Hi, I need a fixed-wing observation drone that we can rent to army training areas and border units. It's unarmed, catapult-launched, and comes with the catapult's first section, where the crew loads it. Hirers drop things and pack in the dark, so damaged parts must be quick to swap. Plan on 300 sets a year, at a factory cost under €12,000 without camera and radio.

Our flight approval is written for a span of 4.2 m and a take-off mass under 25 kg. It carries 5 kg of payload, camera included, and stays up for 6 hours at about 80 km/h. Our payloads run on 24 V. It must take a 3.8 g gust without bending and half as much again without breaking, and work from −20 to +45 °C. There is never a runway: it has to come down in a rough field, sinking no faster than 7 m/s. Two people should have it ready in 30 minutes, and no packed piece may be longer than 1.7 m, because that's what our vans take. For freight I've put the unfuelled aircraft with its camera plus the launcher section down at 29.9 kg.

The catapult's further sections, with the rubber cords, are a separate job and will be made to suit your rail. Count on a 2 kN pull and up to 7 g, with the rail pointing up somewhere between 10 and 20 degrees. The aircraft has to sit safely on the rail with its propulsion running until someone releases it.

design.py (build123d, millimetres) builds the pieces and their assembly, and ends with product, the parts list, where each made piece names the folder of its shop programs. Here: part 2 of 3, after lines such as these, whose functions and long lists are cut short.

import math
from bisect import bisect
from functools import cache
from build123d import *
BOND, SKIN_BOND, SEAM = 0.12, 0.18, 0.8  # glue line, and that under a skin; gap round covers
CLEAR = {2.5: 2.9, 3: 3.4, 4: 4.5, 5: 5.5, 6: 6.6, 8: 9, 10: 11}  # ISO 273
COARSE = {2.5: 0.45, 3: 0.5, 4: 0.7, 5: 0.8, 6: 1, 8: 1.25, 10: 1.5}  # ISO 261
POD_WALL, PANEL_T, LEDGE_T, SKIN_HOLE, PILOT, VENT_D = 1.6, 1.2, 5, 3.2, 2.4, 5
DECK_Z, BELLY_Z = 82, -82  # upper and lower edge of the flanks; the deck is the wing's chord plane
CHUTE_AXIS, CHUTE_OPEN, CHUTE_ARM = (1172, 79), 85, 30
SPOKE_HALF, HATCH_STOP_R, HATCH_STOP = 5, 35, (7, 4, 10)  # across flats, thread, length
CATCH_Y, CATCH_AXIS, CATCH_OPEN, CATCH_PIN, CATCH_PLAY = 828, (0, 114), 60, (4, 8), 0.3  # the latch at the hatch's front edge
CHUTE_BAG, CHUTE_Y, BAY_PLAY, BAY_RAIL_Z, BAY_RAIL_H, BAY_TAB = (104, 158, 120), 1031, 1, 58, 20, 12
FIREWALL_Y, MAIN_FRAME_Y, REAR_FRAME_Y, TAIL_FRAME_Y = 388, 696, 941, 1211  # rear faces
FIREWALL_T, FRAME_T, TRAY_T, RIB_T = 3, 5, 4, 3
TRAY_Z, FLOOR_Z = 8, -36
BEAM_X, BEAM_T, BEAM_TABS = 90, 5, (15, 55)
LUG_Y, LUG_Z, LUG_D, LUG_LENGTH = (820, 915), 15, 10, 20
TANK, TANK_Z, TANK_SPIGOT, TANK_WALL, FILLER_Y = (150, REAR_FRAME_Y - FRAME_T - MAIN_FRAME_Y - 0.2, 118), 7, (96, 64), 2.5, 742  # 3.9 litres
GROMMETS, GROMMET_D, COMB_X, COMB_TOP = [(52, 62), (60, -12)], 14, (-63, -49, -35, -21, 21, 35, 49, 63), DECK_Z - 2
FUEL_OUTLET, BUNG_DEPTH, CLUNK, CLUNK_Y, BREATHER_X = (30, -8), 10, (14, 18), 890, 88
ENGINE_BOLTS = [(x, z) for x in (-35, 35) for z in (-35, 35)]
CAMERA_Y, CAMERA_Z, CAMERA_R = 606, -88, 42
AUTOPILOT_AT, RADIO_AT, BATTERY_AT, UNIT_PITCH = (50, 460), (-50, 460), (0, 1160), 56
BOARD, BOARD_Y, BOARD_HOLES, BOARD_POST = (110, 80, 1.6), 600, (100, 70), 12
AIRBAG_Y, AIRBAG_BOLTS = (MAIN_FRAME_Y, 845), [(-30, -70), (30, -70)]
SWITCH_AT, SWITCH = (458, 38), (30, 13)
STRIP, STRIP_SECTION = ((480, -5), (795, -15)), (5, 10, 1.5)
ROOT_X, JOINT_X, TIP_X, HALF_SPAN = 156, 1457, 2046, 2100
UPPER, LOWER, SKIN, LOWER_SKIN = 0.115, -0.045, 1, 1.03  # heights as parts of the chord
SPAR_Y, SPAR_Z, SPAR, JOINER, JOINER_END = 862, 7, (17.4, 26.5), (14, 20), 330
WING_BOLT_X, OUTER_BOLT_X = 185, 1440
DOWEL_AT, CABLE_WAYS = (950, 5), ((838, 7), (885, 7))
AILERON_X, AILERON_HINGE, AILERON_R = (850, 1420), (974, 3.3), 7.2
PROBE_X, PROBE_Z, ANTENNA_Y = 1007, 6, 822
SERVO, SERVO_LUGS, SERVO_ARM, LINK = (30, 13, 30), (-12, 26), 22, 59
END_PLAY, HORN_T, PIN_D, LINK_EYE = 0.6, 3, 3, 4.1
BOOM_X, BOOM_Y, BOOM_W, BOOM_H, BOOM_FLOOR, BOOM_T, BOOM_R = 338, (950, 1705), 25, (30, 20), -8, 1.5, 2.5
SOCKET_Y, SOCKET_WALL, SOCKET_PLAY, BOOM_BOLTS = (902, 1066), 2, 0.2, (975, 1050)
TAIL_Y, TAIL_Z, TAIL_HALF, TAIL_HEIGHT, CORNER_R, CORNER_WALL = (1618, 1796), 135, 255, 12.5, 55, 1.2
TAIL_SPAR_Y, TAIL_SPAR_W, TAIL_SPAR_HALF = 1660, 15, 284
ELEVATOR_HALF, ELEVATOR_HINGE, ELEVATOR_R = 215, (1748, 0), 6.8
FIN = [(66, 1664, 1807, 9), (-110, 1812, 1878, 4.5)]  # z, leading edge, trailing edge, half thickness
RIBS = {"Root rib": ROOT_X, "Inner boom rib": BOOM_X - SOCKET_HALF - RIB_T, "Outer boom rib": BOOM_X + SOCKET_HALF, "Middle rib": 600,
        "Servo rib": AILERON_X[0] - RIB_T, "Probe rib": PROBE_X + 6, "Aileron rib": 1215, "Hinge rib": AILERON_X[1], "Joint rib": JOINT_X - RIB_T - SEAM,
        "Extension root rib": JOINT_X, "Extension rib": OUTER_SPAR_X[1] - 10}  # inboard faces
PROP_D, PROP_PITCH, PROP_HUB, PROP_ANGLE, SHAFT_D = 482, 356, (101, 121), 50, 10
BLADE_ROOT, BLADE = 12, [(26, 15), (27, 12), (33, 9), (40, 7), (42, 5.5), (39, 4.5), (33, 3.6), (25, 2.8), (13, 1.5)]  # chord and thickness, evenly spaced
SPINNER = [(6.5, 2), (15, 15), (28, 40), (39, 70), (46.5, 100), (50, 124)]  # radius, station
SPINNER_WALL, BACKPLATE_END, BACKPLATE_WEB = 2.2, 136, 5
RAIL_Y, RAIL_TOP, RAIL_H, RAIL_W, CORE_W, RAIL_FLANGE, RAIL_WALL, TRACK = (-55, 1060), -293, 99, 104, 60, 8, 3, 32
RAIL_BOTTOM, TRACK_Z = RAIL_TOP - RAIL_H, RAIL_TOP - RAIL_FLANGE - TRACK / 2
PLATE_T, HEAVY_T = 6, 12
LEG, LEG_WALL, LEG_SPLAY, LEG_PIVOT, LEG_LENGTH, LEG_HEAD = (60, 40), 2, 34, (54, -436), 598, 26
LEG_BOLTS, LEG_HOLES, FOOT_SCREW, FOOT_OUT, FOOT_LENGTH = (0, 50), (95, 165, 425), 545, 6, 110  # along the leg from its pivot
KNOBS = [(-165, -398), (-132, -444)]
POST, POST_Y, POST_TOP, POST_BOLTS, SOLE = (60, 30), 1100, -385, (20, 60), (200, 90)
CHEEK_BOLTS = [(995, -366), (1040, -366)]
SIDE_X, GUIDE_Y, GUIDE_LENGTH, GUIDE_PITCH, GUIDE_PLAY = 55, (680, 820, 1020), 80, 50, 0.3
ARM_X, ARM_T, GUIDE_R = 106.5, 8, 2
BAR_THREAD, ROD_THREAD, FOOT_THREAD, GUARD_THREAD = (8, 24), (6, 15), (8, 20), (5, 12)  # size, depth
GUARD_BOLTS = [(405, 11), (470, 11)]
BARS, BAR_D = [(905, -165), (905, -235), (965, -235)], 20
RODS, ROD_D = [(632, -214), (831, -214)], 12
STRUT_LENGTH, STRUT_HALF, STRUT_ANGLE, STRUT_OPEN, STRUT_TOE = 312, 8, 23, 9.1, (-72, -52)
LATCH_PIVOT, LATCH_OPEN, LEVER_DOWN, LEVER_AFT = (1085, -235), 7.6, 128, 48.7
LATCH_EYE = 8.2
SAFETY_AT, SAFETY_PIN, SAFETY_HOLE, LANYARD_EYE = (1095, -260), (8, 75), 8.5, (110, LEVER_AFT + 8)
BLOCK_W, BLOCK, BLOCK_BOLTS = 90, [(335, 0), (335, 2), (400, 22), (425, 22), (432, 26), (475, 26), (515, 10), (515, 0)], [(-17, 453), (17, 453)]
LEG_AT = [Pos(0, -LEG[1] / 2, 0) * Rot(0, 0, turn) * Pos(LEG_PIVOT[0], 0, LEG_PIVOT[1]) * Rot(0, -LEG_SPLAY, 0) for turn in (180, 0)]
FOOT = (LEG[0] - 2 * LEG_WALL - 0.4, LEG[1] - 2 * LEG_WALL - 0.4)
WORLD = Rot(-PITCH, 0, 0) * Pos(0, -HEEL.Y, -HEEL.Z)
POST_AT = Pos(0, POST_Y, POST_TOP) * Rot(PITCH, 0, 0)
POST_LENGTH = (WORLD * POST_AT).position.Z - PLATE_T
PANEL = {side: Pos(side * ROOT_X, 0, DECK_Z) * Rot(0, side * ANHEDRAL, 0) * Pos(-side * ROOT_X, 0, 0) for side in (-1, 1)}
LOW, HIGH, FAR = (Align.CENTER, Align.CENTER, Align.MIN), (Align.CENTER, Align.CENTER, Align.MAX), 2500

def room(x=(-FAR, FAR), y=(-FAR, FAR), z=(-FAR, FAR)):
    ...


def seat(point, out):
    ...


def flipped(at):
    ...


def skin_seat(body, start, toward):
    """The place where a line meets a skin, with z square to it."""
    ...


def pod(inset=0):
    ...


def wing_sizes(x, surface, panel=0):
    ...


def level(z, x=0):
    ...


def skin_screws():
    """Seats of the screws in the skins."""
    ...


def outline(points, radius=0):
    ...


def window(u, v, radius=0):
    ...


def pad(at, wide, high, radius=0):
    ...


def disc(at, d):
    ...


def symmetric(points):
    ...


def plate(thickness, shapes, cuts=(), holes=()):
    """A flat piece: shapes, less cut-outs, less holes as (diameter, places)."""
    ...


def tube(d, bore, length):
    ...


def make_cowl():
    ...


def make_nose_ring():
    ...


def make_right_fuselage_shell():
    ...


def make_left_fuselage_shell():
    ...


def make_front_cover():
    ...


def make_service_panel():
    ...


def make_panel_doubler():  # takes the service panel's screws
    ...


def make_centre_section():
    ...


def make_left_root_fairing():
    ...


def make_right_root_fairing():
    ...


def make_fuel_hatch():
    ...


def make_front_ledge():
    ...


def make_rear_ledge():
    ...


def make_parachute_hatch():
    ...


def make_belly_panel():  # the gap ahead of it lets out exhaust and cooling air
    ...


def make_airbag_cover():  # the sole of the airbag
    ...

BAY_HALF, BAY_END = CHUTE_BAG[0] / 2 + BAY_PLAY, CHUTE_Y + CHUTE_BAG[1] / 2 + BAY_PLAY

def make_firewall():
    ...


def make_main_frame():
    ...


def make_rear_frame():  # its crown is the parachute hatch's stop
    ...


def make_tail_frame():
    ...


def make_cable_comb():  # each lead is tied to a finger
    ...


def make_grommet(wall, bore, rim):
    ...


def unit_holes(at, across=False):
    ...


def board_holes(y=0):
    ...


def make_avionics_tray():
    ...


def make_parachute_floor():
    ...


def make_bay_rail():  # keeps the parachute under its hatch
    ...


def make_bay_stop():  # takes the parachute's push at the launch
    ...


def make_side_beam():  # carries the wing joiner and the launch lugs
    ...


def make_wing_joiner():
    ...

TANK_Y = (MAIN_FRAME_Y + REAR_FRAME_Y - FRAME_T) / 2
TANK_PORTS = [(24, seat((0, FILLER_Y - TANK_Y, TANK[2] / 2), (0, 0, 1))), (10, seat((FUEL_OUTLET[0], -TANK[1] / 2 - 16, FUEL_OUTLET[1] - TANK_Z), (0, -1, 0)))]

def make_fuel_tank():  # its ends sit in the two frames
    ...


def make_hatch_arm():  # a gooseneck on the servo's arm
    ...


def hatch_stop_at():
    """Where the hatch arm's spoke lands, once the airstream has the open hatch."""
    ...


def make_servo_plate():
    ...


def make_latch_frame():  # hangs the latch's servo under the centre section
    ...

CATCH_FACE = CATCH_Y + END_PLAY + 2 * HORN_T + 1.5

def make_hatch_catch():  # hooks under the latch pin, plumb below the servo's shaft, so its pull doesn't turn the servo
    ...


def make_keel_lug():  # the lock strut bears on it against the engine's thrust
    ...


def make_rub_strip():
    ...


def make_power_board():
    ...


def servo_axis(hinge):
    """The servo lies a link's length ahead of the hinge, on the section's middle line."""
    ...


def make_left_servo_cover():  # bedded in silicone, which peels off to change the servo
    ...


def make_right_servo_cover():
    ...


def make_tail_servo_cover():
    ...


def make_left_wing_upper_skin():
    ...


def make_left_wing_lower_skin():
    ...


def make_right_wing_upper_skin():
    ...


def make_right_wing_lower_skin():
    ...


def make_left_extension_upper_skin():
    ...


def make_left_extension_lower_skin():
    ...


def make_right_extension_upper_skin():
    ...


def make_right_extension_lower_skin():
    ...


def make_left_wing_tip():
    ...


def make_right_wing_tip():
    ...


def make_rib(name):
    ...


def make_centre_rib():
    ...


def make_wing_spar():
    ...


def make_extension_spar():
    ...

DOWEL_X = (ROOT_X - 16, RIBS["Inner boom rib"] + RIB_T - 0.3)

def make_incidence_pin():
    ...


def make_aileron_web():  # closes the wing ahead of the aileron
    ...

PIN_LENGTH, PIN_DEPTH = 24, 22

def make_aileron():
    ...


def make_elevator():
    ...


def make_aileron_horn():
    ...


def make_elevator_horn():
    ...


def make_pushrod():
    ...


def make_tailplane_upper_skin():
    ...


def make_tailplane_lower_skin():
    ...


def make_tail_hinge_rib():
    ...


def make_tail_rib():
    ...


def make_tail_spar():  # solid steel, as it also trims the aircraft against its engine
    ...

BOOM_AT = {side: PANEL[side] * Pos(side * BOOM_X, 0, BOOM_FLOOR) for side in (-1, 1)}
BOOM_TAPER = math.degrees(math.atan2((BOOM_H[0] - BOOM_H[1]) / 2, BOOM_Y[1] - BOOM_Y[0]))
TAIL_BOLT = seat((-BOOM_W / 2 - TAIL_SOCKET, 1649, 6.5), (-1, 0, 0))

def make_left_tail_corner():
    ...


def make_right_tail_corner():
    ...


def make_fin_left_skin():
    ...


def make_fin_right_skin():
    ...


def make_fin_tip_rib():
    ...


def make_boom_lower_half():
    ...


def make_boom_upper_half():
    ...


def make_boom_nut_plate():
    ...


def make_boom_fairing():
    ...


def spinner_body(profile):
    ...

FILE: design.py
SPINNER_ROOM = [(9, 11), *((r - SPINNER_WALL, y) for r, y in SPINNER[2:])]
SPINNER_SEAT = 8


def blade_notches():
    return Solid.extrude((Plane.YZ.offset(-60) * outline(symmetric([(17, PROP_HUB[0] - 2), (19, PROP_HUB[1] + 20)]), 6)).face(), (120, 0, 0))


def spinner_recess():
    return Solid.make_cone(4.9, 4.7, SPINNER_SEAT)


def make_spinner():
    with BuildPart() as piece:
        add(spinner_body(SPINNER))
        add(spinner_body(SPINNER_ROOM), mode=Mode.SUBTRACT)
        add(blade_notches(), mode=Mode.SUBTRACT)
        add(spinner_recess(), mode=Mode.SUBTRACT)
        Cylinder(CLEAR[5] / 2, 40, mode=Mode.SUBTRACT)
    return piece.part


BACKPLATE_R = SPINNER[-1][0]
SPIGOT_R, RECESS_R = BACKPLATE_R - SPINNER_WALL - 0.4, BACKPLATE_R - 4


def make_spinner_backplate():
    with BuildPart() as piece:
        with BuildSketch(Plane.XZ):
            front, rim, bore = PROP_HUB[1], SPINNER[-1][1], SHAFT_D / 2
            add(outline([(bore, front), (SPIGOT_R, front), (SPIGOT_R, rim), (BACKPLATE_R, rim), (BACKPLATE_R, BACKPLATE_END), (RECESS_R, BACKPLATE_END),
                         (RECESS_R, front + BACKPLATE_WEB), (bore, front + BACKPLATE_WEB)]))
        revolve()
    return piece.part


# ---------------------------------------------------------------- launcher
def rail_section():
    wide, core, under, rib = RAIL_W / 2, CORE_W / 2, RAIL_TOP - RAIL_FLANGE, RAIL_TOP - RAIL_FLANGE - TRACK
    outer = outline(symmetric([(core, RAIL_BOTTOM), (core, rib - 6), (wide, rib - 6), (wide, rib), (core, rib), (core, under), (wide, under), (wide, RAIL_TOP)]), 1)
    return outer - window((RAIL_WALL - core, core - RAIL_WALL), (RAIL_BOTTOM + RAIL_WALL, under), 3)


def make_launch_rail():
    with BuildPart() as piece:
        extrude(across(RAIL_Y[0]) * rail_section(), amount=RAIL_Y[1] - RAIL_Y[0], dir=(0, 1, 0))
        with Locations(*(seat((0, y, z), (1, 0, 0)) for y, z in CHEEK_BOLTS)):
            Cylinder(CLEAR[8] / 2, RAIL_W, mode=Mode.SUBTRACT)
        with Locations(*((x, y, RAIL_TOP) for x, y in BLOCK_BOLTS)):
            Cylinder(3, 2 * RAIL_FLANGE + 2, mode=Mode.SUBTRACT)
    return piece.part


def make_trip_block():  # lifts the lock strut's toe as the carriage starts
    with BuildPart() as piece:
        extrude(Plane.YZ * outline(BLOCK, 0.6), amount=BLOCK_W / 2, both=True)
        with Locations(*((x, y, 0) for x, y in BLOCK_BOLTS)):
            Cylinder(CLEAR[6] / 2, 80, mode=Mode.SUBTRACT)
        with Locations(*(seat((-BLOCK_W / 2, y, z), (-1, 0, 0)) for y, z in GUARD_BOLTS)):
            add(tapped(*GUARD_THREAD), mode=Mode.SUBTRACT)
    return piece.part


def make_block_cheek():
    return plate(PLATE_T, [outline([(340, 1), (340, 6), (395, 26), (428, 24), (440, 36), (480, 36), (498, 20), (498, 1)], 2)], holes=[(CLEAR[5], GUARD_BOLTS)])


def tapped(d, depth):
    """A blind tapped hole, down from z = 0."""
    return Solid.make_cylinder(d / 2, depth, Plane((0, 0, -depth))).fuse(drilled(round(d - COARSE[d], 1), depth + 3 * COARSE[d]))


def drilled(d, depth):
    """A blind hole with the drill's point, down from z = 0."""
    return Solid.revolve((Plane.XZ * outline([(0, 0), (d / 2, 0), (d / 2, -depth), (0, -depth - 0.3 * d)])).face(), 360, Axis.Z)


def leg_point(side, down, out=0):
    point = (LEG_AT[side > 0] * Pos(out, 0, -down)).position
    return point.X, point.Z


LEG_BOLT_SPOTS = [leg_point(side, down) for side in (-1, 1) for down in LEG_BOLTS]


def sole_plane(length):
    return Plane(Pos(0, 0, -length) * Rot(0, LEG_SPLAY, 0))


def make_front_leg():
    with BuildPart() as piece:
        extrude(Plane.XY.offset(LEG_HEAD) * (pad((0, 0), *LEG) - pad((0, 0), LEG[0] - 2 * LEG_WALL, LEG[1] - 2 * LEG_WALL)), amount=LEG_LENGTH + 100, dir=(0, 0, -1))
        split(bisect_by=sole_plane(LEG_LENGTH))
        with Locations(*(seat((0, 0, -down), (0, 1, 0)) for down in LEG_BOLTS + LEG_HOLES)):
            Cylinder(CLEAR[8] / 2, LEG[0], mode=Mode.SUBTRACT)
        with Locations(seat((LEG[0] / 2, 0, -FOOT_SCREW), (1, 0, 0))):
            Cylinder(CLEAR[8] / 2, 4 * LEG_WALL, mode=Mode.SUBTRACT)
    return piece.part


def make_front_foot():
    with BuildPart() as piece:
        extrude(Plane.XY.offset(FOOT_LENGTH - LEG_LENGTH - FOOT_OUT) * pad((0, 0), *FOOT), amount=2 * FOOT_LENGTH, dir=(0, 0, -1))
        split(bisect_by=sole_plane(LEG_LENGTH + FOOT_OUT))
        with Locations(seat((FOOT[0] / 2, 0, -FOOT_SCREW), (1, 0, 0))):
            add(tapped(*FOOT_THREAD), mode=Mode.SUBTRACT)
    return piece.part


def bracket_outline():
    return outline(symmetric([(0.1, -478), leg_point(1, 68, -34), leg_point(1, 68, 30), (62, RAIL_BOTTOM), (48, RAIL_BOTTOM + 28)])[1:-1], 4)


def rail_notch():
    return window((-CORE_W / 2 - 0.15, CORE_W / 2 + 0.15), (RAIL_BOTTOM, 0))


def make_front_bracket_plate():
    return plate(PLATE_T, [bracket_outline()], [rail_notch()], [(CLEAR[8], LEG_BOLT_SPOTS)])


def make_rear_bracket_plate():
    ear = outline([(-40, -366), (-80, -366), (-98, -322), (-120, -322), (-184, -402), (-125, -475), (-40, -450)], 6)
    return plate(HEAVY_T, [bracket_outline(), ear], [rail_notch()], [(8, LEG_BOLT_SPOTS + KNOBS)])


def make_leg_handle():
    edge = lambda down, out: leg_point(-1, down, LEG[0] / 2 + out)
    grips = [outline([edge(105, 8), edge(112, 52), edge(212, 52), edge(198, 8)], 4), outline([edge(248, 8), edge(265, 48), edge(350, 48), edge(395, 8)], 4)]
    return plate(PLATE_T, [outline([edge(5, 0), edge(5, 96), edge(48, 102), edge(70, 88), edge(355, 92), edge(470, 0)], 0)], grips, [(CLEAR[8], KNOBS)])


def post_point(down, aft=0):
    point = (POST_AT * Pos(0, aft, -down)).position
    return point.Y, point.Z


def make_rear_cheek():  # its front edge stops the carriage
    end, under = RAIL_Y[1], TRACK_Z - TRACK / 2 - 9
    shape = outline([(end - 85, under), (end, under), (end, -222), (end + 10, -214), (1103, -214), post_point(0, 20), post_point(78, 20), post_point(78, -20), (end - 20, RAIL_BOTTOM), (end - 85, RAIL_BOTTOM)])
    return plate(PLATE_T, [shape], holes=[(CLEAR[8], [*CHEEK_BOLTS, LATCH_PIVOT, *(post_point(down) for down in POST_BOLTS)]), (SAFETY_HOLE, [SAFETY_AT])])


def make_rear_post():
    with BuildPart() as piece:
        extrude(pad((0, 0), *POST) - pad((0, 0), POST[0] - 2 * LEG_WALL, POST[1] - 2 * LEG_WALL), amount=POST_LENGTH, dir=(0, 0, -1))
        with Locations(*(seat((0, 0, -down), (1, 0, 0)) for down in POST_BOLTS)):
            Cylinder(CLEAR[8] / 2, 2 * POST[0], mode=Mode.SUBTRACT)
    return piece.part


def make_rear_foot():  # with holes for ground stakes
    return plate(PLATE_T, [pad((0, 0), *SOLE, 12)], holes=[(14, [(x, y) for x in (-78, 78) for y in (-26, 26)])])


def make_foot_gusset():
    return plate(PLATE_T, [outline([(POST[0] / 2, 0), (SOLE[0] / 2 - 4, 0), (SOLE[0] / 2 - 4, 25), (POST[0] / 2 + 8, 85), (POST[0] / 2, 85)])])


def make_release_lever():  # its greased hook takes the carriage's rear bar from below; a lanyard pulled from behind the tail lowers it
    (y, z), r = BARS[2], BAR_D / 2
    hook = outline([(y + 40, z - r), (y - r - 0.1, z - r), (y - r - 0.1, z + 6), (y - r - 8, z + 6), (y - r - 18, z - r), (y - r - 8, z - 40), (LATCH_PIVOT[0] - 4, z - 28), (1118, -300), post_point(0, 36), post_point(LEVER_DOWN, LEVER_AFT + 2),
                    post_point(LEVER_DOWN, LEVER_AFT + 16), post_point(0, 58), (1140, -292), (LATCH_PIVOT[0] + 14, z + 18), (LATCH_PIVOT[0] - 12, z + 18)])
    return plate(PLATE_T, [hook], holes=[(LATCH_EYE, [LATCH_PIVOT]), (SAFETY_HOLE, [SAFETY_AT]), (5, [post_point(*LANYARD_EYE)])])


def make_lever_spacer():
    return tube(16, 10, (CORE_W - PLATE_T - 0.6) / 2)


def guide_holes():
    return [(y + s * GUIDE_PITCH / 2, TRACK_Z) for y in GUIDE_Y for s in (-1, 1)]


def make_carriage_plate():
    shape = outline([(625, -352), (RAIL_Y[1] - 2, -352), (RAIL_Y[1] - 2, -290), (985, -212), (925, -145), (885, -145), (835, -196), (795, -196), (765, -250), (690, -250), (655, -196), (612, -196), (600, -290)], 8)
    return plate(PLATE_T, [shape], holes=[(CLEAR[8], BARS + guide_holes()), (ROD_D + 0.3, RODS)])


GUIDE = (SIDE_X - CORE_W / 2 - GUIDE_PLAY, TRACK - 2 * GUIDE_PLAY)


def make_guide_block():  # runs in the rail's side track
    with BuildPart() as piece:
        extrude(Plane.YZ * pad((0, -GUIDE[0] / 2), GUIDE[1], GUIDE[0], GUIDE_R), amount=GUIDE_LENGTH / 2, both=True)
        with GridLocations(GUIDE_PITCH, 0, 2, 1):
            Cylinder(4, 3 * GUIDE[0], mode=Mode.SUBTRACT)
    return piece.part


def make_cradle_arm():  # the launch lugs leave its slot forward
    y, z = RODS[0]
    shape = outline([(y - 16, z - 14), (860, z - 14), (885, -256), (984, -256), (958, 44), (795, 44), (795, -12), (868, -20), (894, -120), (872, z + 14), (y - 16, z + 14)], 8)
    half = LUG_D / 2 + 0.2
    slot = outline([(790, LUG_Z - half - 4), (806, LUG_Z - half), (LUG_Y[1], LUG_Z - half), (LUG_Y[1], LUG_Z + half), (806, LUG_Z + half), (790, LUG_Z + half + 4)])
    return plate(ARM_T, [shape], [slot, disc((LUG_Y[1] - 0.15, LUG_Z), 2 * half - 0.02)], [(CLEAR[8], BARS), (CLEAR[6], RODS)])


def tie_bar(d, half, thread, depth):
    with BuildPart() as piece:
        Cylinder(d / 2, 2 * half)
        with Locations(*(seat((0, 0, s * half), (0, 0, s)) for s in (-1, 1))):
            add(tapped(thread, depth), mode=Mode.SUBTRACT)
    return piece.part


def make_cross_bar():
    return tie_bar(BAR_D, SIDE_X, *BAR_THREAD)


def make_cross_rod():
    return tie_bar(ROD_D, ARM_X, *ROD_THREAD)


def make_arm_spacer():
    return tube(BAR_D, 10, ARM_X - SIDE_X - PLATE_T)


def make_strut_sleeve():
    return tube(18, ROD_D + 1, SIDE_X - PLATE_T / 2 - 0.3)


def make_lock_strut():  # props the aircraft in the cradle until its toe rides up the trip block
    strut = Rot(0, 0, STRUT_ANGLE) * (window((0, FAR), (-STRUT_HALF, STRUT_HALF)) & disc((0, 0), 2 * STRUT_LENGTH))
    toe = Rot(0, 0, math.degrees(math.atan2(STRUT_TOE[1], STRUT_TOE[0]))) * window((0, math.hypot(*STRUT_TOE)), (-STRUT_HALF, STRUT_HALF))
    return plate(PLATE_T, [disc((0, 0), 30), strut, toe, disc(STRUT_TOE, 20)], holes=[(ROD_D + 0.2, [(0, 0)])])


# ---------------------------------------------------------------- bought parts
def screw(d, length, head, high, domed=False, shoulder=None):
    with BuildPart() as piece:
        Cylinder(head / 2, high, align=LOW)
        fillet(piece.edges().sort_by(Axis.Z)[-1], high * (0.8 if domed else 0.1))
        Cylinder(d / 2, length, align=HIGH)
        if shoulder:
            Cylinder(shoulder[0] / 2, shoulder[1], align=HIGH)
        with BuildSketch(Plane.XY.offset(high)):
            RegularPolygon(d * 0.36, 6)
        extrude(amount=-high / 2, mode=Mode.SUBTRACT)
    return piece.part


def make_button_screw(d, length):  # ISO 7380
    return screw(d, length, {2.5: 4.7, 3: 5.7, 4: 7.6, 5: 9.5, 6: 10.5, 8: 14}[d], 0.55 * d, True)

def make_tapping_screw(length):  # ISO 7049 ST2.9
    return screw(2.9, length, 5.5, 2.4, True)


def make_cap_screw(d, length):  # ISO 4762
    return screw(d, length, {3: 5.5, 5: 8.5, 6: 10, 8: 13}[d], d)


def hexagon(flats, bore, high):
    with BuildPart() as piece:
        with BuildSketch():
            RegularPolygon(flats / 2, 6, major_radius=False)
            Circle(bore / 2, mode=Mode.SUBTRACT)
        extrude(amount=high)
    return piece.part


def make_lock_nut(d=8):
    flats, body, high = {3: (5.5, 2.6, 3.9), 8: (13, 6.8, 9.2)}[d]
    with BuildPart() as piece:
        add(hexagon(flats, d, body))
        add(tube(flats - d / 8, d, high))
    return piece.part


def turned(*steps):
    """A round piece of (diameter, from z, to z)."""
    with BuildPart() as piece:
        for d, start, end in steps:
            with Locations((0, 0, start)):
                Cylinder(d / 2, end - start, align=LOW)
    return piece.part


def make_knob(length):  # DIN 464 style, M8
    with BuildPart() as piece:
        add(turned((8, -length, 0), (16, 0, 14), (36, 14, 24)))
        fillet(piece.edges().group_by(SortBy.LENGTH)[-1], 3)
        with Locations((0, 0, 21)):
            add(tube(26, 12, 3), mode=Mode.SUBTRACT)
    return piece.part


def make_propeller():
    sections = []
    for k, (chord, thick) in enumerate(BLADE):
        radius = BLADE_ROOT + k * (PROP_D / 2 - BLADE_ROOT) / (len(BLADE) - 1)
        angle = min(math.atan2(PROP_PITCH, 2 * math.pi * radius), math.radians(radius / 2))
        sections.append(Wire([Edge.make_ellipse(chord / 2, thick / 2, Plane((radius, 0, sum(PROP_HUB) / 2), (0, math.cos(angle), math.sin(angle)), (1, 0, 0)))]))
    with BuildPart() as piece:
        add(turned((44, *PROP_HUB)), rotation=(0, 0, 90))
        for turn in (0, 180):
            add(Solid.make_loft(sections), rotation=(0, 0, turn))
        Cylinder(SHAFT_D / 2 + 0.05, 400, mode=Mode.SUBTRACT)
    return piece.part


def make_propeller_nut():  # M10 x 1, tapped M5 for the spinner
    with BuildPart() as piece:
        add(turned((34, PROP_HUB[0] - 4, PROP_HUB[0])))
        with Locations((0, 0, 56)):
            add(hexagon(17, 5, PROP_HUB[0] - 58))
        add(turned((SHAFT_D, 78, PROP_HUB[0])), mode=Mode.SUBTRACT)
    return piece.part


def make_crankshaft():
    return turned((SHAFT_D, 82, PROP_HUB[0] + 4), (SHAFT_D - 0.04, PROP_HUB[0], 130), (44, PROP_HUB[1] + BACKPLATE_WEB, 149.8), (20, 149, 175))


def make_engine():
    wall = FIREWALL_Y - FIREWALL_T
    with BuildPart() as piece:
        with Locations(SHAFT):
            add(turned((44, 150, 295), (76, 175, 220), (64, 290, wall - 19)))  # nose, generator, crankcase
            add(turned((20.1, 150, 175.2)), mode=Mode.SUBTRACT)
        with Locations((0, 332, 0)):
            add(turned((42, 0, 100), *((60, z, z + 3) for z in range(38, 88, 8))))  # cylinder
        add(room((-44, 44), (wall - 20, wall - 15), (-44, 44)))
        add(room((20, 66), (270, 340), (-22, 30)))  # injection unit and pump
        with Locations(Pos(0, 0, -46) * SHAFT):
            add(turned((32, 290, wall - 3)))  # silencer
        with Locations((0, wall - 11, 0)):
            add(turned((11, -112, -50)))
        with Locations(*(Pos(x, 0, z) * SHAFT for x, z in ENGINE_BOLTS)):
            add(turned((17, wall - 16, wall)))  # rubber mounts
            add(turned((5, wall - 11, wall)), mode=Mode.SUBTRACT)
    return piece.part


def make_servo():  # its lugs lie behind the rib, whose far face is z = 0
    with BuildPart() as piece:
        with Locations((sum(SERVO_LUGS) / 2, 0, 0.3)):
            Box(*SERVO, align=HIGH)
        with Locations((sum(SERVO_LUGS) / 2, 0, -RIB_T)):
            Box(SERVO[0] + 15, SERVO[1] - 3, 4, align=HIGH)
        with Locations(*((lug, 0) for lug in SERVO_LUGS)):
            Cylinder(1.25, 20, mode=Mode.SUBTRACT)
        Cylinder(3.05, 10.4, mode=Mode.SUBTRACT)
    return piece.part


def make_servo_arm():  # on a 6 mm spline of 25 teeth
    with BuildPart() as piece:
        with Locations((0, 0, END_PLAY)):
            add(plate(HORN_T, [disc((0, 0), 10), window((-3, 3), (-SERVO_ARM, 0)), disc((0, -SERVO_ARM), 7)]))
        add(turned((6, -5, 1)))
        with Locations((0, 0, -3), (0, -SERVO_ARM, -3)):
            Cylinder(1.25, 10, align=LOW, mode=Mode.SUBTRACT)
    return piece.part


def make_unit(wide, long, high, crosswise=False):
    """A cased unit with two M3 holes in its base."""
    with BuildPart() as piece:
        extrude(pad((0, 0), wide, long, 4), high)
        with Locations(*unit_holes((0, 0), crosswise)):
            Cylinder(1.5, 16, mode=Mode.SUBTRACT)
    return piece.part


def make_gimbal_base():
    with BuildPart() as piece:
        add(turned((76, 62, TRAY_Z - CAMERA_Z)))
        add(turned((30.1, 62, 72.2)), mode=Mode.SUBTRACT)
        with Locations(*((x, y, TRAY_Z - CAMERA_Z) for x, y in unit_holes((0, 0)))):
            Cylinder(1.5, 16, mode=Mode.SUBTRACT)
    return piece.part


def make_gimbal_yoke():
    with BuildPart() as piece:
        add(turned((2 * CAMERA_R + 8, -14, 61.8), (30, 61, 72)))
        add(room((-32.2, 32.2), z=(-20, CAMERA_R + 3)), mode=Mode.SUBTRACT)
        Cylinder(6.05, 80.4, rotation=(0, 90, 0), mode=Mode.SUBTRACT)
    return piece.part


def make_camera_ball():
    with BuildPart() as piece:
        Sphere(CAMERA_R, rotation=(0, 90, 0))
        add(room((-32, 32)), mode=Mode.INTERSECT)
        Cylinder(6, 80, rotation=(0, 90, 0))
        for x, d in ((-11, 24), (15, 16)):  # daylight and thermal lens
            with Locations(Rot(125, 0, 0) * Pos(x, 0, 33)):
                Cylinder(d / 2, 20, align=LOW, mode=Mode.SUBTRACT)
    return piece.part


def make_parachute():
    with BuildPart() as piece:
        Box(*CHUTE_BAG, align=LOW)
        fillet(piece.edges(), 14)
    return piece.part


def make_airbag():
    with BuildPart() as piece:
        add(pod(POD_WALL + SKIN_BOND) & room((-42, 42), AIRBAG_Y, (-FAR, -57)))
        with Locations(*(seat((x, AIRBAG_Y[0], z), (0, 1, 0)) for x, z in AIRBAG_BOLTS)):
            Cylinder(2, 24, mode=Mode.SUBTRACT)
    return piece.part


def make_ignition_switch():
    with BuildPart() as piece:
        extrude(Plane.YZ * pad(SWITCH_AT, SWITCH[0] + 8, SWITCH[1] + 6, 9), amount=150, dir=(-1, 0, 0))
        add(pod(-PANEL_T), mode=Mode.INTERSECT)
        add(pod(-0.05), mode=Mode.SUBTRACT)
        extrude(Plane.YZ.offset(-86) * pad(SWITCH_AT, SWITCH[0] - 0.4, SWITCH[1] - 0.4, 6), amount=18, dir=(-1, 0, 0))
    return piece.part


def make_air_data_probe():  # pitot tube with a hanging vane; y = 0 at the leading edge
    with BuildPart() as piece:
        with Locations(SHAFT):
            add(turned((6, -22, 14), (9, -100, -20)))
        add(room((-2, 2), (-99, -85), (-44, 0)))
        add(room((-6, 6), (12, 32), (-5, 5)))
    return piece.part


def make_whip_antenna():
    with BuildPart() as piece:
        add(turned((8, -16, 0), (4.5, -88, -15), (6.5, -96, -87)))
        add(room((-8, 8), (-6, 6), (-2, 10)))
    return piece.part


def across(y):
    """For a flat piece drawn in x and z, with its rear face at y."""
    return Plane.XZ.offset(-y).location


def along(x):
    """For a flat piece drawn in y and z, from x toward the left wing."""
    return Plane.YZ.offset(x).location


SHAFT = Rot(-90, 0, 0)
UP, DOWN, AFT, FORE, LEFT, RIGHT = (0, 0, 1), (0, 0, -1), (0, 1, 0), (0, -1, 0), (1, 0, 0), (-1, 0, 0)
SIDES = (-1, 1)  # of two copies, the first is on the right

if __name__ == "__main__":
    places = {}

    def copies(name, piece, *at):
        places[name] = [WORLD * place for place in at or [Pos()]]
        return [place * piece for place in places[name]]

    def pair(x, thickness):
        return along(-x - thickness), along(x)

    def in_wings(x, thickness, at=(0, 0)):
        return [PANEL[side] * place * Pos(*at) for side, place in zip(SIDES, pair(x, thickness))]

    def ribs(name):
        return copies(name, make_rib(name), *in_wings(RIBS[name], RIB_T))

    def outward(x, spots):
        return [seat((side * x, y, z), (side, 0, 0)) for side in SIDES for y, z in spots]

    # Right aileron, left aileron, elevator: frame, the servo rib's face, the way the servo's shaft points, hinge
    TAIL = Pos(0, 0, TAIL_Z)
    controls = [*((PANEL[side], side * AILERON_X[0], side, AILERON_HINGE) for side in SIDES), (TAIL, -ELEVATOR_HALF, 1, ELEVATOR_HINGE)]
    servos = [frame * Plane((x, *servo_axis(hinge)), AFT, (way, 0, 0)).location for frame, x, way, hinge in controls] + [along(0) * Pos(*CHUTE_AXIS)]
    servos.append(across(CATCH_Y) * Pos(*CATCH_AXIS) * Rot(180, 0, 0))
    servo_arms = [at * Rot(0, 0, turn) for at, turn in zip(servos, (180, 0, 0, CHUTE_ARM, 180))]
    ARM_FACE = END_PLAY + HORN_T
    pushrods = [frame * along(x + way * (ARM_FACE + 1.15) - 1) * Pos(*servo_axis(hinge)) * Pos(0, -SERVO_ARM) * Rot(0, 0, -math.degrees(math.asin(hinge[1] / LINK))) for frame, x, way, hinge in controls]
    link_screws = [frame * seat((x + way * (ARM_FACE + 2.3), y, z - SERVO_ARM), (way, 0, 0)) for frame, x, way, hinge in controls for y, z in (servo_axis(hinge), hinge)]
    hinge_pins = [PANEL[side] * seat((side * (x - way * RIB_T), *AILERON_HINGE), (side * way, 0, 0)) for side in SIDES for x, way in zip(AILERON_X, (1, -1))]
    hinge_pins += [TAIL * seat((side * (ELEVATOR_HALF + RIB_T), *ELEVATOR_HINGE), (-side, 0, 0)) for side in SIDES]
    spars = [PANEL[side] * Pos(0, SPAR_Y, SPAR_Z) * Rot(0, 0, turn) for side, turn in zip(SIDES, (180, 0))]
    boom_seam = Pos(0, BOOM_Y[0], BOOM_H[0] / 2) * Rot(-BOOM_TAPER, 0, 0)
    rotor = SHAFT * Rot(0, 0, -PROP_ANGLE)
    strip = [skin_seat(pod(), (-200, y, z), LEFT).position - Vector(STRIP_SECTION[0] / 2 + 1, 0, 0) for y, z in STRIP]
    TRAY_TOP, FLOOR_TOP, LEVER_X = TRAY_Z + TRAY_T, FLOOR_Z + TRAY_T, -PLATE_T / 2 - 0.3
    rear_bolts = [*CHEEK_BOLTS, *(post_point(down) for down in POST_BOLTS), LATCH_PIVOT]
    leg_bolts = [seat((x, -LEG[1] - PLATE_T, z), FORE) for x, z in LEG_BOLT_SPOTS]
    tank, camera = Pos(0, TANK_Y, TANK_Z), Pos(0, CAMERA_Y, CAMERA_Z)
    clunk = seat((0, CLUNK_Y, TANK_Z - TANK[2] / 2 + TANK_WALL + CLUNK[0] / 2), AFT)
    probe, antenna = PANEL[1] * Pos(PROBE_X, wing_sizes(PROBE_X, UPPER)[0], PROBE_Z), PANEL[-1] * Pos(8 - AILERON_X[1], ANTENNA_Y, 0)
    unit_screws = [seat((x, y, TRAY_Z), DOWN) for x, y in unit_holes(AUTOPILOT_AT) + unit_holes(RADIO_AT) + board_holes(BOARD_Y)]
    unit_screws += [seat((x, y, TRAY_TOP), UP) for x, y in unit_holes((0, CAMERA_Y))]

    assembly = Compound(children=[
        *copies("Launch rail", make_launch_rail()),  # Launch rail
        *copies("Trip block", make_trip_block(), Pos(0, 0, RAIL_TOP)),  # Trip block
        *copies("Block cheek", make_block_cheek(), Pos(0, 0, RAIL_TOP) * along(-BLOCK_W / 2 - PLATE_T)),  # Block cheek
        *copies("Block screw", make_button_screw(6, 35), *(Pos(x, y, RAIL_TOP + BLOCK[4][1]) for x, y in BLOCK_BOLTS)),  # Block screw
        *copies("Block cheek screw", make_button_screw(5, 16), *(seat((-BLOCK_W / 2 - PLATE_T, y, RAIL_TOP + z), RIGHT) for y, z in GUARD_BOLTS)),  # Block cheek screw
        *copies("Front bracket plate", make_front_bracket_plate(), across(-LEG[1])),  # Front bracket plate
        *copies("Rear bracket plate", make_rear_bracket_plate(), across(HEAVY_T)),  # Rear bracket plate
        *copies("Front leg", make_front_leg(), *LEG_AT),  # Front leg
        *copies("Front foot", make_front_foot(), *LEG_AT),  # Front foot
        *copies("Foot screw", make_button_screw(8, 20), *(at * seat((LEG[0] / 2, 0, -FOOT_SCREW), LEFT) for at in LEG_AT)),  # Foot screw
        *copies("Leg handle", make_leg_handle(), across(0)),  # Leg handle
        *copies("Leg bolt", make_cap_screw(8, 60), *leg_bolts[:2], leg_bolts[3]),  # Leg bolt
        *copies("Pivot knob", make_knob(60), leg_bolts[2]),  # Pivot knob
        *copies("Handle knob", make_knob(20), *(seat((x, -PLATE_T, z), FORE) for x, z in KNOBS)),  # Handle knob
        *copies("Rear cheek", make_rear_cheek(), *pair(CORE_W / 2, PLATE_T)),  # Rear cheek
        *copies("Rear post", make_rear_post(), POST_AT),  # Rear post
        *copies("Rear foot", make_rear_foot(), POST_AT * Pos(0, 0, -POST_LENGTH - PLATE_T)),  # Rear foot
        *copies("Foot gusset", make_foot_gusset(), *(POST_AT * Pos(0, 0, -POST_LENGTH) * Rot(0, 0, turn) * across(PLATE_T / 2) for turn in (180, 0))),  # Foot gusset
        *copies("Cheek bolt", make_cap_screw(8, 90), *(seat((-CORE_W / 2 - PLATE_T, y, z), RIGHT) for y, z in rear_bolts)),  # Cheek bolt
        *copies("Cheek nut", make_lock_nut(), *(seat((CORE_W / 2 + PLATE_T, y, z), LEFT) for y, z in rear_bolts)),  # Cheek nut
        *copies("Release lever", make_release_lever(), along(LEVER_X)),  # Release lever
        *copies("Lever spacer", make_lever_spacer(), *outward(-LEVER_X, [LATCH_PIVOT])),  # Lever spacer
        *copies("Lever wave washer", tube(16, 8.4, 0.5), seat((LEVER_X + PLATE_T + 0.05, *LATCH_PIVOT), LEFT)),  # Lever wave washer
        *copies("Safety pin", turned((SAFETY_PIN[0], -SAFETY_PIN[1] - 8, 0), (14, 0, 20), (24, 20, 28)), seat((CORE_W / 2 + PLATE_T, *SAFETY_AT), LEFT)),  # Safety pin
        *copies("Carriage plate", make_carriage_plate(), *pair(SIDE_X, PLATE_T)),  # Carriage plate
        *copies("Guide block", make_guide_block(), *(Plane((side * SIDE_X, y, TRACK_Z), AFT, (side, 0, 0)).location for side in SIDES for y in GUIDE_Y)),  # Guide block
        *copies("Guide screw", make_button_screw(8, 25), *outward(SIDE_X + PLATE_T, guide_holes())),  # Guide screw
        *copies("Cross bar", make_cross_bar(), *(seat((0, y, z), LEFT) for y, z in BARS)),  # Cross bar
        *copies("Arm spacer", make_arm_spacer(), *outward(SIDE_X + PLATE_T, BARS)),  # Arm spacer
        *copies("Cradle arm", make_cradle_arm(), *pair(ARM_X, ARM_T)),  # Cradle arm
        *copies("Cradle bolt", make_cap_screw(8, 80), *outward(ARM_X + ARM_T, BARS)),  # Cradle bolt
        *copies("Cross rod", make_cross_rod(), *(seat((0, y, z), LEFT) for y, z in RODS)),  # Cross rod
        *copies("Rod screw", make_button_screw(6, 20), *outward(ARM_X + ARM_T, RODS)),  # Rod screw
        *copies("Strut sleeve", make_strut_sleeve(), *outward(-LEVER_X, RODS[:1])),  # Strut sleeve
        *copies("Strut wave washer", tube(24, 13, 0.5), seat((LEVER_X + PLATE_T + 0.05, *RODS[0]), LEFT)),  # Strut wave washer
        *copies("Lock strut", make_lock_strut(), along(LEVER_X) * Pos(*RODS[0])),  # Lock strut
        *copies("Right fuselage shell", make_right_fuselage_shell()),  # Right fuselage shell
        *copies("Left fuselage shell", make_left_fuselage_shell()),  # Left fuselage shell
        *copies("Cowl", make_cowl()),  # Cowl
        *copies("Nose ring", make_nose_ring()),  # Nose ring
        *copies("Front cover", make_front_cover()),  # Front cover
        *copies("Service panel", make_service_panel()),  # Service panel
        *copies("Panel doubler", make_panel_doubler()),  # Panel doubler
        *copies("Centre section", make_centre_section()),  # Centre section
        *copies("Right root fairing", make_right_root_fairing()),  # Right root fairing
        *copies("Left root fairing", make_left_root_fairing()),  # Left root fairing
        *copies("Fuel hatch", make_fuel_hatch()),  # Fuel hatch
        *copies("Front ledge", make_front_ledge()),  # Front ledge
        *copies("Rear ledge", make_rear_ledge()),  # Rear ledge
        *copies("Parachute hatch", make_parachute_hatch()),  # Parachute hatch
        *copies("Hatch arm", make_hatch_arm(), along(ARM_FACE)),  # Hatch arm
        *copies("Hatch catch", make_hatch_catch(), across(CATCH_FACE)),  # Hatch catch
        *copies("Latch frame", make_latch_frame(), across(CATCH_Y)),  # Latch frame
        *copies("Latch pin", screw(2.5, CATCH_PIN[1] + HORN_T, 6.5, 2, shoulder=CATCH_PIN), servo_arms[4] * Pos(0, -SERVO_ARM, ARM_FACE + CATCH_PIN[1])),  # Latch pin
        *copies("Hatch stop", hexagon(*HATCH_STOP), along(0) * Pos(*hatch_stop_at()) * Rot(0, 0, CHUTE_ARM - 90 - CHUTE_OPEN)),  # Hatch stop
        *copies("Hatch stop screw", make_button_screw(4, 10), seat((-RIB_T, *hatch_stop_at()), RIGHT)),  # Hatch stop screw
        *copies("Belly panel", make_belly_panel()),  # Belly panel
        *copies("Airbag cover", make_airbag_cover()),  # Airbag cover
        *copies("Cowl screw", make_tapping_screw(9.5), *skin_screws()["cowl"]),  # Cowl screw
        *copies("Cover screw", make_tapping_screw(9.5), *skin_screws()["cover"], *skin_screws()["hatch"]),  # Cover screw
        *copies("Panel screw", make_tapping_screw(9.5), *skin_screws()["panel"]),  # Panel screw
        *copies("Rub strip", make_rub_strip(), Plane(strip[0], (strip[1] - strip[0]).cross(Vector(UP)), strip[1] - strip[0]).location),  # Rub strip
        *copies("Keel lug", make_keel_lug(), along(-PLATE_T / 2)),  # Keel lug
        *copies("Firewall", make_firewall(), across(FIREWALL_Y)),  # Firewall
        *copies("Main frame", make_main_frame(), across(MAIN_FRAME_Y)),  # Main frame
        *copies("Rear frame", make_rear_frame(), across(REAR_FRAME_Y)),  # Rear frame
        *copies("Tail frame", make_tail_frame(), across(TAIL_FRAME_Y)),  # Tail frame
        *copies("Cable comb", make_cable_comb(), *(Pos(0, y - FRAME_T, COMB_TOP - TRAY_T) for y in (MAIN_FRAME_Y, REAR_FRAME_Y))),  # Cable comb
        *copies("Grommet", make_grommet(FIREWALL_T, 4.8, 18), *(across(FIREWALL_Y) * Pos(*at) for at in GROMMETS)),  # Grommet
        *copies("Beam grommet", make_grommet(BEAM_T, 10, 16), *(at * Pos(y, DECK_Z + z) for at in pair(BEAM_X, BEAM_T) for y, z in CABLE_WAYS)),  # Beam grommet
        *copies("Side beam", make_side_beam(), *pair(BEAM_X, BEAM_T)),  # Side beam
        *copies("Launch lug", screw(8, LUG_LENGTH + 15, 16, 7, shoulder=(LUG_D, LUG_LENGTH)), *outward(BEAM_X + BEAM_T + LUG_LENGTH, [(y, LUG_Z) for y in LUG_Y])),  # Launch lug
        *copies("Lug nut", make_lock_nut(), *(at * Rot(180, 0, 0) for at in outward(BEAM_X, [(y, LUG_Z) for y in LUG_Y]))),  # Lug nut
        *copies("Wing joiner", make_wing_joiner(), across(SPAR_Y + JOINER[0] / 2)),  # Wing joiner
        *copies("Centre rib", make_centre_rib(), *in_wings(ROOT_X - SEAM - FRAME_T, FRAME_T)),  # Centre rib
        *copies("Avionics tray", make_avionics_tray(), Pos(0, 0, TRAY_Z)),  # Avionics tray
        *copies("Parachute floor", make_parachute_floor(), Pos(0, 0, FLOOR_Z)),  # Parachute floor
        *copies("Bay rail", make_bay_rail(), *(at * Pos(0, BAY_RAIL_Z) for at in pair(BAY_HALF, RIB_T))),  # Bay rail
        *copies("Bay stop", make_bay_stop(), across(BAY_END + FRAME_T) * Pos(0, BAY_RAIL_Z)),  # Bay stop
        *copies("Servo plate", make_servo_plate(), along(-RIB_T)),  # Servo plate
        *copies("Fuel tank", make_fuel_tank(), tank),  # Fuel tank
        *copies("Filler cap", turned((TANK_PORTS[0][0] + 0.2, -BUNG_DEPTH, 0), (36, 0, 14), (28, 14, 34)), tank * TANK_PORTS[0][1]),  # Filler cap
        *copies("Fuel outlet", turned((TANK_PORTS[1][0] + 0.2, -BUNG_DEPTH, 0), (16, 0, 5), (7, 5, 10)), tank * TANK_PORTS[1][1]),  # Fuel outlet
        *copies("Fuel clunk", turned((CLUNK[0], 0, CLUNK[1])), clunk),  # Fuel clunk
        *copies("Engine", make_engine()),  # Engine
        *copies("Engine bolt", make_cap_screw(5, 12), *(seat((x, FIREWALL_Y, z), AFT) for x, z in ENGINE_BOLTS)),  # Engine bolt
        *copies("Crankshaft", make_crankshaft(), rotor),  # Crankshaft
        *copies("Spinner backplate", make_spinner_backplate(), rotor),  # Spinner backplate
        *copies("Propeller", make_propeller(), rotor),  # Propeller
        *copies("Hub nut", make_propeller_nut(), rotor),  # Hub nut
        *copies("Spinner", make_spinner(), rotor),  # Spinner
        *copies("Spinner screw", make_cap_screw(5, 60), rotor * seat((0, 0, SPINNER_SEAT), DOWN)),  # Spinner screw
        *copies("Power board", make_power_board(), Pos(0, BOARD_Y, TRAY_TOP + BOARD_POST)),  # Power board
        *copies("Board spacer", hexagon(5.5, 3, BOARD_POST), *(Pos(x, y, TRAY_TOP) for x, y in board_holes(BOARD_Y))),  # Board spacer
        *copies("Board screw", make_button_screw(3, 6), *(Pos(x, y, TRAY_TOP + BOARD_POST + BOARD[2]) for x, y in board_holes(BOARD_Y))),  # Board screw
        *copies("Autopilot", make_unit(46, 76, 22), Pos(*AUTOPILOT_AT, TRAY_TOP)),  # Autopilot
        *copies("Radio", make_unit(46, 70, 18), Pos(*RADIO_AT, TRAY_TOP)),  # Radio
        *copies("Unit screw", make_button_screw(3, 10), *unit_screws),  # Unit screw
        *copies("Battery", make_unit(72, 58, 40, True), Pos(*BATTERY_AT, FLOOR_TOP)),  # Battery
        *copies("Battery screw", make_button_screw(3, 10), *(seat((x, y, FLOOR_Z), DOWN) for x, y in unit_holes(BATTERY_AT, True))),  # Battery screw
        *copies("Ignition switch", make_ignition_switch()),  # Ignition switch
        *copies("Gimbal base", make_gimbal_base(), camera),  # Gimbal base
        *copies("Gimbal yoke", make_gimbal_yoke(), camera),  # Gimbal yoke
        *copies("Camera ball", make_camera_ball(), camera),  # Camera ball
        *copies("Parachute", make_parachute(), Pos(0, CHUTE_Y, FLOOR_TOP)),  # Parachute
        *copies("Airbag", make_airbag()),  # Airbag
        *copies("Airbag screw", make_button_screw(4, 16), *(seat((x, MAIN_FRAME_Y - FRAME_T, z), FORE) for x, z in AIRBAG_BOLTS)),  # Airbag screw
        *copies("Right wing upper skin", make_right_wing_upper_skin(), PANEL[-1]),  # Right wing upper skin
        *copies("Right wing lower skin", make_right_wing_lower_skin(), PANEL[-1]),  # Right wing lower skin
        *copies("Left wing upper skin", make_left_wing_upper_skin(), PANEL[1]),  # Left wing upper skin
        *copies("Left wing lower skin", make_left_wing_lower_skin(), PANEL[1]),  # Left wing lower skin
        *copies("Right extension upper skin", make_right_extension_upper_skin(), PANEL[-1]),  # Right extension upper skin
        *copies("Right extension lower skin", make_right_extension_lower_skin(), PANEL[-1]),  # Right extension lower skin
        *copies("Left extension upper skin", make_left_extension_upper_skin(), PANEL[1]),  # Left extension upper skin
        *copies("Left extension lower skin", make_left_extension_lower_skin(), PANEL[1]),  # Left extension lower skin
        *copies("Right wing tip", make_right_wing_tip(), PANEL[-1]),  # Right wing tip
        *copies("Left wing tip", make_left_wing_tip(), PANEL[1]),  # Left wing tip
        *copies("Tip screw", make_tapping_screw(6.5), *(PANEL[-1] * flipped(at) for at in skin_screws()["tip"]), *(PANEL[1] * at for at in skin_screws()["tip"])),  # Tip screw
        *copies("Wing spar", make_wing_spar(), *spars),  # Wing spar
        *copies("Extension spar", make_extension_spar(), *spars),  # Extension spar
        *copies("Wing bolt", make_button_screw(4, 12), *(at * Pos(WING_BOLT_X, 0, SPAR[1] / 2) for at in spars)),  # Wing bolt
        *copies("Extension bolt", make_button_screw(4, 10), *(at * seat((OUTER_BOLT_X, 0, -SPAR[1] / 2), DOWN) for at in spars)),  # Extension bolt
        *copies("Incidence pin", make_incidence_pin(), *in_wings(DOWEL_X[0], DOWEL_X[1] - DOWEL_X[0], DOWEL_AT)),  # Incidence pin
        *ribs("Root rib"),  # Root rib
        *ribs("Inner boom rib"),  # Inner boom rib
        *ribs("Outer boom rib"),  # Outer boom rib
        *ribs("Middle rib"),  # Middle rib
        *ribs("Servo rib"),  # Servo rib
        *ribs("Probe rib"),  # Probe rib
        *ribs("Aileron rib"),  # Aileron rib
        *ribs("Hinge rib"),  # Hinge rib
        *ribs("Joint rib"),  # Joint rib
        *ribs("Extension root rib"),  # Extension root rib
        *ribs("Extension rib"),  # Extension rib
        *copies("Aileron web", make_aileron_web(), *(PANEL[side] * Pos(x, 0, 0) * across(AILERON_HINGE[0] - 14 + RIB_T) for side, x in zip(SIDES, (-AILERON_X[1], AILERON_X[0])))),  # Aileron web

        *copies("Aileron", make_aileron(), *in_wings(AILERON_X[0] + ARM_FACE, AILERON_X[1] - AILERON_X[0] - ARM_FACE - END_PLAY, AILERON_HINGE)),  # Aileron
        *copies("Aileron horn", make_aileron_horn(), *in_wings(AILERON_X[0] + END_PLAY, HORN_T, AILERON_HINGE)),  # Aileron horn
        *copies("Hinge pin", turned((PIN_D, 0, PIN_LENGTH)), *hinge_pins),  # Hinge pin
        *copies("Servo", make_servo(), *servos),  # Servo
        *copies("Servo arm", make_servo_arm(), *servo_arms),  # Servo arm
        *copies("Servo screw", make_button_screw(2.5, 6), *(at * Pos(lug, 0, 0) for at in servos for lug in SERVO_LUGS)),  # Servo screw
        *copies("Hatch arm screw", make_button_screw(2.5, 6), *(servo_arms[3] * Pos(0, y, ARM_FACE + HORN_T) for y in (0, -SERVO_ARM))),  # Hatch arm screw
        *copies("Right servo cover", make_right_servo_cover(), PANEL[-1]),  # Right servo cover
        *copies("Left servo cover", make_left_servo_cover(), PANEL[1]),  # Left servo cover
        *copies("Tail servo cover", make_tail_servo_cover(), TAIL),  # Tail servo cover
        *copies("Pushrod", make_pushrod(), *pushrods),  # Pushrod
        *copies("Link screw", screw(2.5, 5.3, 6.5, 2, shoulder=(4, 2.3)), *link_screws),  # Link screw
        *copies("Air data probe", make_air_data_probe(), probe),  # Air data probe
        *copies("Whip antenna", make_whip_antenna(), antenna),  # Whip antenna
        *copies("Boom fairing", make_boom_fairing(), *(BOOM_AT[side] * Pos(0, 0, SOCKET_PLAY) for side in SIDES)),  # Boom fairing
        *copies("Boom lower half", make_boom_lower_half(), *BOOM_AT.values()),  # Boom lower half
        *copies("Boom upper half", make_boom_upper_half(), *(at * boom_seam * Rot(0, 180, 0) * boom_seam.inverse() for at in BOOM_AT.values())),  # Boom upper half
        *copies("Boom nut plate", make_boom_nut_plate(), *(at * Pos(0, 0, BOOM_T) for at in BOOM_AT.values())),  # Boom nut plate
        *copies("Boom screw", make_button_screw(4, 10), *(at * seat((0, y, -SOCKET_WALL), DOWN) for at in BOOM_AT.values() for y in BOOM_BOLTS)),  # Boom screw
        *copies("Tailplane upper skin", make_tailplane_upper_skin(), TAIL),  # Tailplane upper skin
        *copies("Tailplane lower skin", make_tailplane_lower_skin(), TAIL),  # Tailplane lower skin
        *copies("Tail spar", make_tail_spar(), TAIL * seat((-TAIL_SPAR_HALF, TAIL_SPAR_Y, 0), LEFT)),  # Tail spar
        *copies("Tail rib", make_tail_rib(), *(TAIL * at for at in pair(ELEVATOR_HALF / 3, RIB_T))),  # Tail rib
        *copies("Tail hinge rib", make_tail_hinge_rib(), *(TAIL * at for at in pair(ELEVATOR_HALF, RIB_T))),  # Tail hinge rib
        *copies("Elevator", make_elevator(), TAIL * along(ARM_FACE - ELEVATOR_HALF) * Pos(*ELEVATOR_HINGE)),  # Elevator
        *copies("Elevator horn", make_elevator_horn(), TAIL * along(END_PLAY - ELEVATOR_HALF) * Pos(*ELEVATOR_HINGE)),  # Elevator horn
        *copies("Right tail corner", make_right_tail_corner()),  # Right tail corner
        *copies("Left tail corner", make_left_tail_corner()),  # Left tail corner
        *copies("Tail bolt", make_cap_screw(3, 35), *(at * TAIL_BOLT for at in BOOM_AT.values())),  # Tail bolt
        *copies("Tail nut", make_lock_nut(3), *(at * flipped(TAIL_BOLT) for at in BOOM_AT.values())),  # Tail nut
        *copies("Fin right skin", make_fin_right_skin(), *(Pos(side * BOOM_X, 0, 0) for side in SIDES)),  # Fin right skin
        *copies("Fin left skin", make_fin_left_skin(), *(Pos(side * BOOM_X, 0, 0) for side in SIDES)),  # Fin left skin
        *copies("Fin tip rib", make_fin_tip_rib(), *(level(FIN[1][0] + RIB_T, side * BOOM_X).location for side in SIDES)),  # Fin tip rib
    ])

    # ------------------------------------------------------------ pieces
    def spot(point, frame=Pos()):
        return [round(v, 3) for v in (WORLD * frame * Pos(*point)).position]

    def way(direction, frame=Pos()):
        return [round(v, 6) for v in (WORLD * frame * seat((0, 0, 0), direction)).z_axis.direction]

    def every(*names):
        return [f"{name}-{k + 1}" for name in names for k in range(len(places[name]))]

    def some(name, *numbers):
        return [f"{name}-{k}" for k in numbers]

    def handed(*names):
        return [f"{hand} {name}" for name in names for hand in ("Right", "Left")]

    def made(material, finish, *names):
        return {name: {"folder": name.lower().replace(" ", "_"), "material": material, "finish": finish} for name in names}

    def thread(d, start, end, male=False, pitch=None):
        return {"male": male, "d": d, "pitch": pitch or COARSE[d], "from": list(start), "to": list(end)}

    def unit(name, grams, finish="black plastic", threads=(), **more):
        return {"bought": name, "grams": grams, "finish": finish, "threads": list(threads), **more}

    def base_threads(z=0, depth=8, crosswise=False):
        return [thread(3, (x, y, z), (x, y, z + depth)) for x, y in unit_holes((0, 0), crosswise)]

    GREY, BLACK, BRIGHT = "#dcdcda paint", "#141518 paint", "stainless steel"
    ENGINE = "four-stroke petrol engine 40 cc, 2.5 kW at 7000 rpm, with injection, fuel pump, throttle servo, crank sensor, silencer, rubber mounts and 24 V 150 W generator"
    SERVO_UNIT = "digital wing servo 13 mm, 7.4 V, 1.1 N m stall, steel gears, magnetic encoder, with arm"
    GIMBAL = "two-axis camera gimbal 24 V 15 W, daylight and thermal, direct-drive motors with encoders and slip ring"
    fasteners = {"Block screw": "ISO7380 M6x35", "Block cheek screw": "ISO7380 M5x16", "Foot screw": "ISO7380 M8x20", "Leg bolt": "ISO4762 M8x60", "Cheek bolt": "ISO4762 M8x90",
                 "Cheek nut": "ISO7040 M8", "Lug nut": "ISO7040 M8", "Lever wave washer": "DIN137 M8", "Strut wave washer": "DIN137 M12", "Guide screw": "ISO7380 M8x25",
                 "Cradle bolt": "ISO4762 M8x80", "Rod screw": "ISO7380 M6x20", "Cowl screw": "TAPPING 2.9x9.5", "Cover screw": "TAPPING 2.9x9.5", "Panel screw": "TAPPING 2.9x9.5",
                 "Tip screw": "TAPPING 2.9x6.5", "Engine bolt": "ISO4762 M5x12", "Spinner screw": "ISO4762 M5x60", "Board screw": "ISO7380 M3x6", "Unit screw": "ISO7380 M3x10",
                 "Battery screw": "ISO7380 M3x10", "Airbag screw": "ISO7380 M4x16", "Wing bolt": "ISO7380 M4x12 with thread lock patch", "Extension bolt": "ISO7380 M4x10 with thread lock patch",
                 "Boom screw": "ISO7380 M4x10", "Hatch stop screw": "ISO7380 M4x10",
                 "Tail bolt": "ISO4762 M3x35", "Tail nut": "ISO10511 M3", "Servo screw": "ISO7380 M2.5x6", "Hatch arm screw": "ISO7380 M2.5x6", "Hinge pin": f"ISO2338 {PIN_D}x{PIN_LENGTH}"}
    pieces = {
        **made("PC", GREY, "Cowl", "Front cover", "Service panel", "Centre section", "Fuel hatch", "Parachute hatch", "Belly panel", "Airbag cover", "Tailplane upper skin",
               "Tailplane lower skin", "Fin right skin", "Fin left skin", "Tail servo cover",
               *handed("fuselage shell", "root fairing", "servo cover", "wing upper skin", "wing lower skin", "extension upper skin", "extension lower skin")),
        **made("PC", "grey plastic", "Nose ring", "Front ledge", "Rear ledge", "Panel doubler"),
        **made("ABS", GREY, *handed("wing tip")),
        **made("resin", GREY, *handed("tail corner")),
        **made("plywood", "plywood", "Main frame", "Rear frame", "Tail frame", "Avionics tray", "Parachute floor", "Servo plate", "Centre rib", "Aileron web", "Tail rib",
               "Tail hinge rib", "Fin tip rib", "Cable comb", "Latch frame", "Bay rail", "Bay stop", *RIBS),
        **made("cedar", GREY, "Aileron", "Elevator"),
        **made("aluminium 6061-T6", BLACK, "Launch rail", "Trip block", "Front bracket plate", "Rear bracket plate", "Front leg", "Leg handle", "Rear cheek", "Rear post", "Rear foot",
               "Foot gusset", "Release lever", "Lever spacer", "Carriage plate", "Arm spacer", "Cradle arm", "Spinner backplate"),
        **made("aluminium 6061-T6", "aluminium", "Firewall", "Side beam", "Keel lug", "Hatch arm", "Hatch catch", "Wing spar", "Extension spar", "Incidence pin", "Boom nut plate", "Strut sleeve"),
        **made("aluminium 6061-T6", GREY, "Boom fairing", "Aileron horn", "Elevator horn"),
        **made("aluminium 7075-T6", "aluminium", "Wing joiner", "Pushrod"),
        **made("aluminium 7075-T6", BLACK, "Cross bar"),
        **made("aluminium 5052-H32", BLACK, "Boom lower half", "Boom upper half"),
        **made("stainless steel 304", BRIGHT, "Block cheek", "Cross rod", "Lock strut", "Tail spar"),
        **made("acetal (POM)", "black plastic", "Guide block", "Front foot"),
        **made("PA6-GF30", "black plastic", "Spinner"),
        **made("HDPE", "white plastic", "Fuel tank"),
        **made("rubber EPDM", "black rubber", "Rub strip"),
        **made("FR4", "green", "Power board"),
        **{name: {"bought": size, "finish": BRIGHT} for name, size in fasteners.items()},
        "Pivot knob": unit("knurled knob screw M8x60", 110, BRIGHT, [thread(8, (0, 0, 0), (0, 0, -60), True)], material="stainless steel 303"),
        "Handle knob": unit("knurled knob screw M8x20", 95, BRIGHT, [thread(8, (0, 0, 0), (0, 0, -20), True)], material="stainless steel 303"),
        "Launch lug": unit("shoulder screw 10 x 20, M8, class 12.9, zinc flake", 28, "zinc steel", [thread(8, (0, 0, -LUG_LENGTH), (0, 0, -LUG_LENGTH - 15), True)], material="alloy steel 42CrMo4"),
        "Safety pin": unit("detent pin 8 x 75", 60, BRIGHT, material="stainless steel 303"),
        "Latch pin": unit("shoulder screw 4 x 8, M2.5, thread lock", 1.4, BRIGHT, [thread(2.5, (0, 0, -CATCH_PIN[1]), (0, 0, -CATCH_PIN[1] - HORN_T), True)], material="stainless steel 304"),
        "Hatch stop": unit("hexagon spacer M4x10", 3, BRIGHT, [thread(4, (0, 0, 0), (0, 0, HATCH_STOP[2]))], material="stainless steel 303"),
        "Link screw": unit("shoulder screw 4 x 2.3, M2.5", 0.8, BRIGHT, [thread(2.5, (0, 0, -2.3), (0, 0, -5.3), True)], material="stainless steel 304"),
        "Board spacer": unit(f"hexagon spacer M3x{BOARD_POST}", 2, "brass", [thread(3, (0, 0, 0), (0, 0, BOARD_POST))], material="brass C360"),
        "Hub nut": unit("flanged spinner adapter nut M10x1 with M5 nose", 30, "aluminium", [thread(10, (0, 0, PROP_HUB[0]), (0, 0, 78), pitch=1), thread(5, (0, 0, 56), (0, 0, 78))], material="aluminium 7075-T6"),
        "Engine": unit(ENGINE, 1850, "aluminium", [thread(5, (x, FIREWALL_Y - FIREWALL_T, z), (x, FIREWALL_Y - FIREWALL_T - 11, z)) for x, z in ENGINE_BOLTS]),
        "Crankshaft": unit(ENGINE, 300, "steel", [thread(10, (0, 0, 82), (0, 0, PROP_HUB[0] + 4), True, 1)]),
        "Propeller": unit("two-blade carbon propeller 19 x 14 in", 120),
        "Servo": unit(SERVO_UNIT, 32, "black plastic", [thread(2.5, (lug, 0, -RIB_T), (lug, 0, -RIB_T - 4)) for lug in SERVO_LUGS], material="aluminium 6061-T6"),
        "Servo arm": unit(SERVO_UNIT, 4, "aluminium", [thread(2.5, (0, y, ARM_FACE), (0, y, END_PLAY)) for y in (0, -SERVO_ARM)], material="aluminium 7075-T6"),
        "Gimbal base": unit(GIMBAL, 150, "dark grey paint", base_threads(TRAY_Z - CAMERA_Z, -8)),
        "Gimbal yoke": unit(GIMBAL, 160, "dark grey paint"),
        "Camera ball": unit(GIMBAL, 290, "dark grey paint"),
        "Autopilot": unit("autopilot 24 V 4 W with inertial, air data and satellite sensors", 90, "dark grey paint", base_threads()),
        "Radio": unit("data and video radio 24 V 12 W", 100, "aluminium", base_threads()),
        "Battery": unit("lithium-ion pack 6S 21.6 V 3 Ah in a case, with protection board and thermistor", 340, "blue plastic", base_threads(crosswise=True)),
        "Ignition switch": unit("sealed two-pole rocker switch 24 V 5 A", 8),
        "Parachute": unit("parachute 12 m2 in its bag, with spring pilot chute", 1000, "orange fabric"),
        "Airbag": unit("landing airbag on its frame, with blower 24 V 20 W", 380, "grey plastic", [thread(4, (x, AIRBAG_Y[0], z), (x, AIRBAG_Y[0] + 12, z)) for x, z in AIRBAG_BOLTS]),
        "Filler cap": unit("fuel filler with vent nipple and expanding NBR bung", 30, "black rubber", material="rubber NBR"),
        "Fuel outlet": unit("fuel pick-up with filter and expanding NBR bung", 20, "black rubber", material="rubber NBR"),
        "Fuel clunk": unit("weighted fuel strainer (clunk) for 3 mm hose", 14, BRIGHT, material="stainless steel 303"),
        "Grommet": unit("split grommet for a 14 mm hole", 1, "black rubber", material="rubber NBR"),
        "Beam grommet": unit("open grommet 10 mm for a 14 mm hole", 1, "black rubber", material="rubber NBR"),
        "Air data probe": unit("pitot probe with vane", 20, "#d8482c plastic"),
        "Whip antenna": unit("whip antenna with SMA base", 14),
    }

    # ------------------------------------------------------------ bodies and joints
    CONTROLS = ("right aileron", "left aileron", "elevator")
    names = list(places)
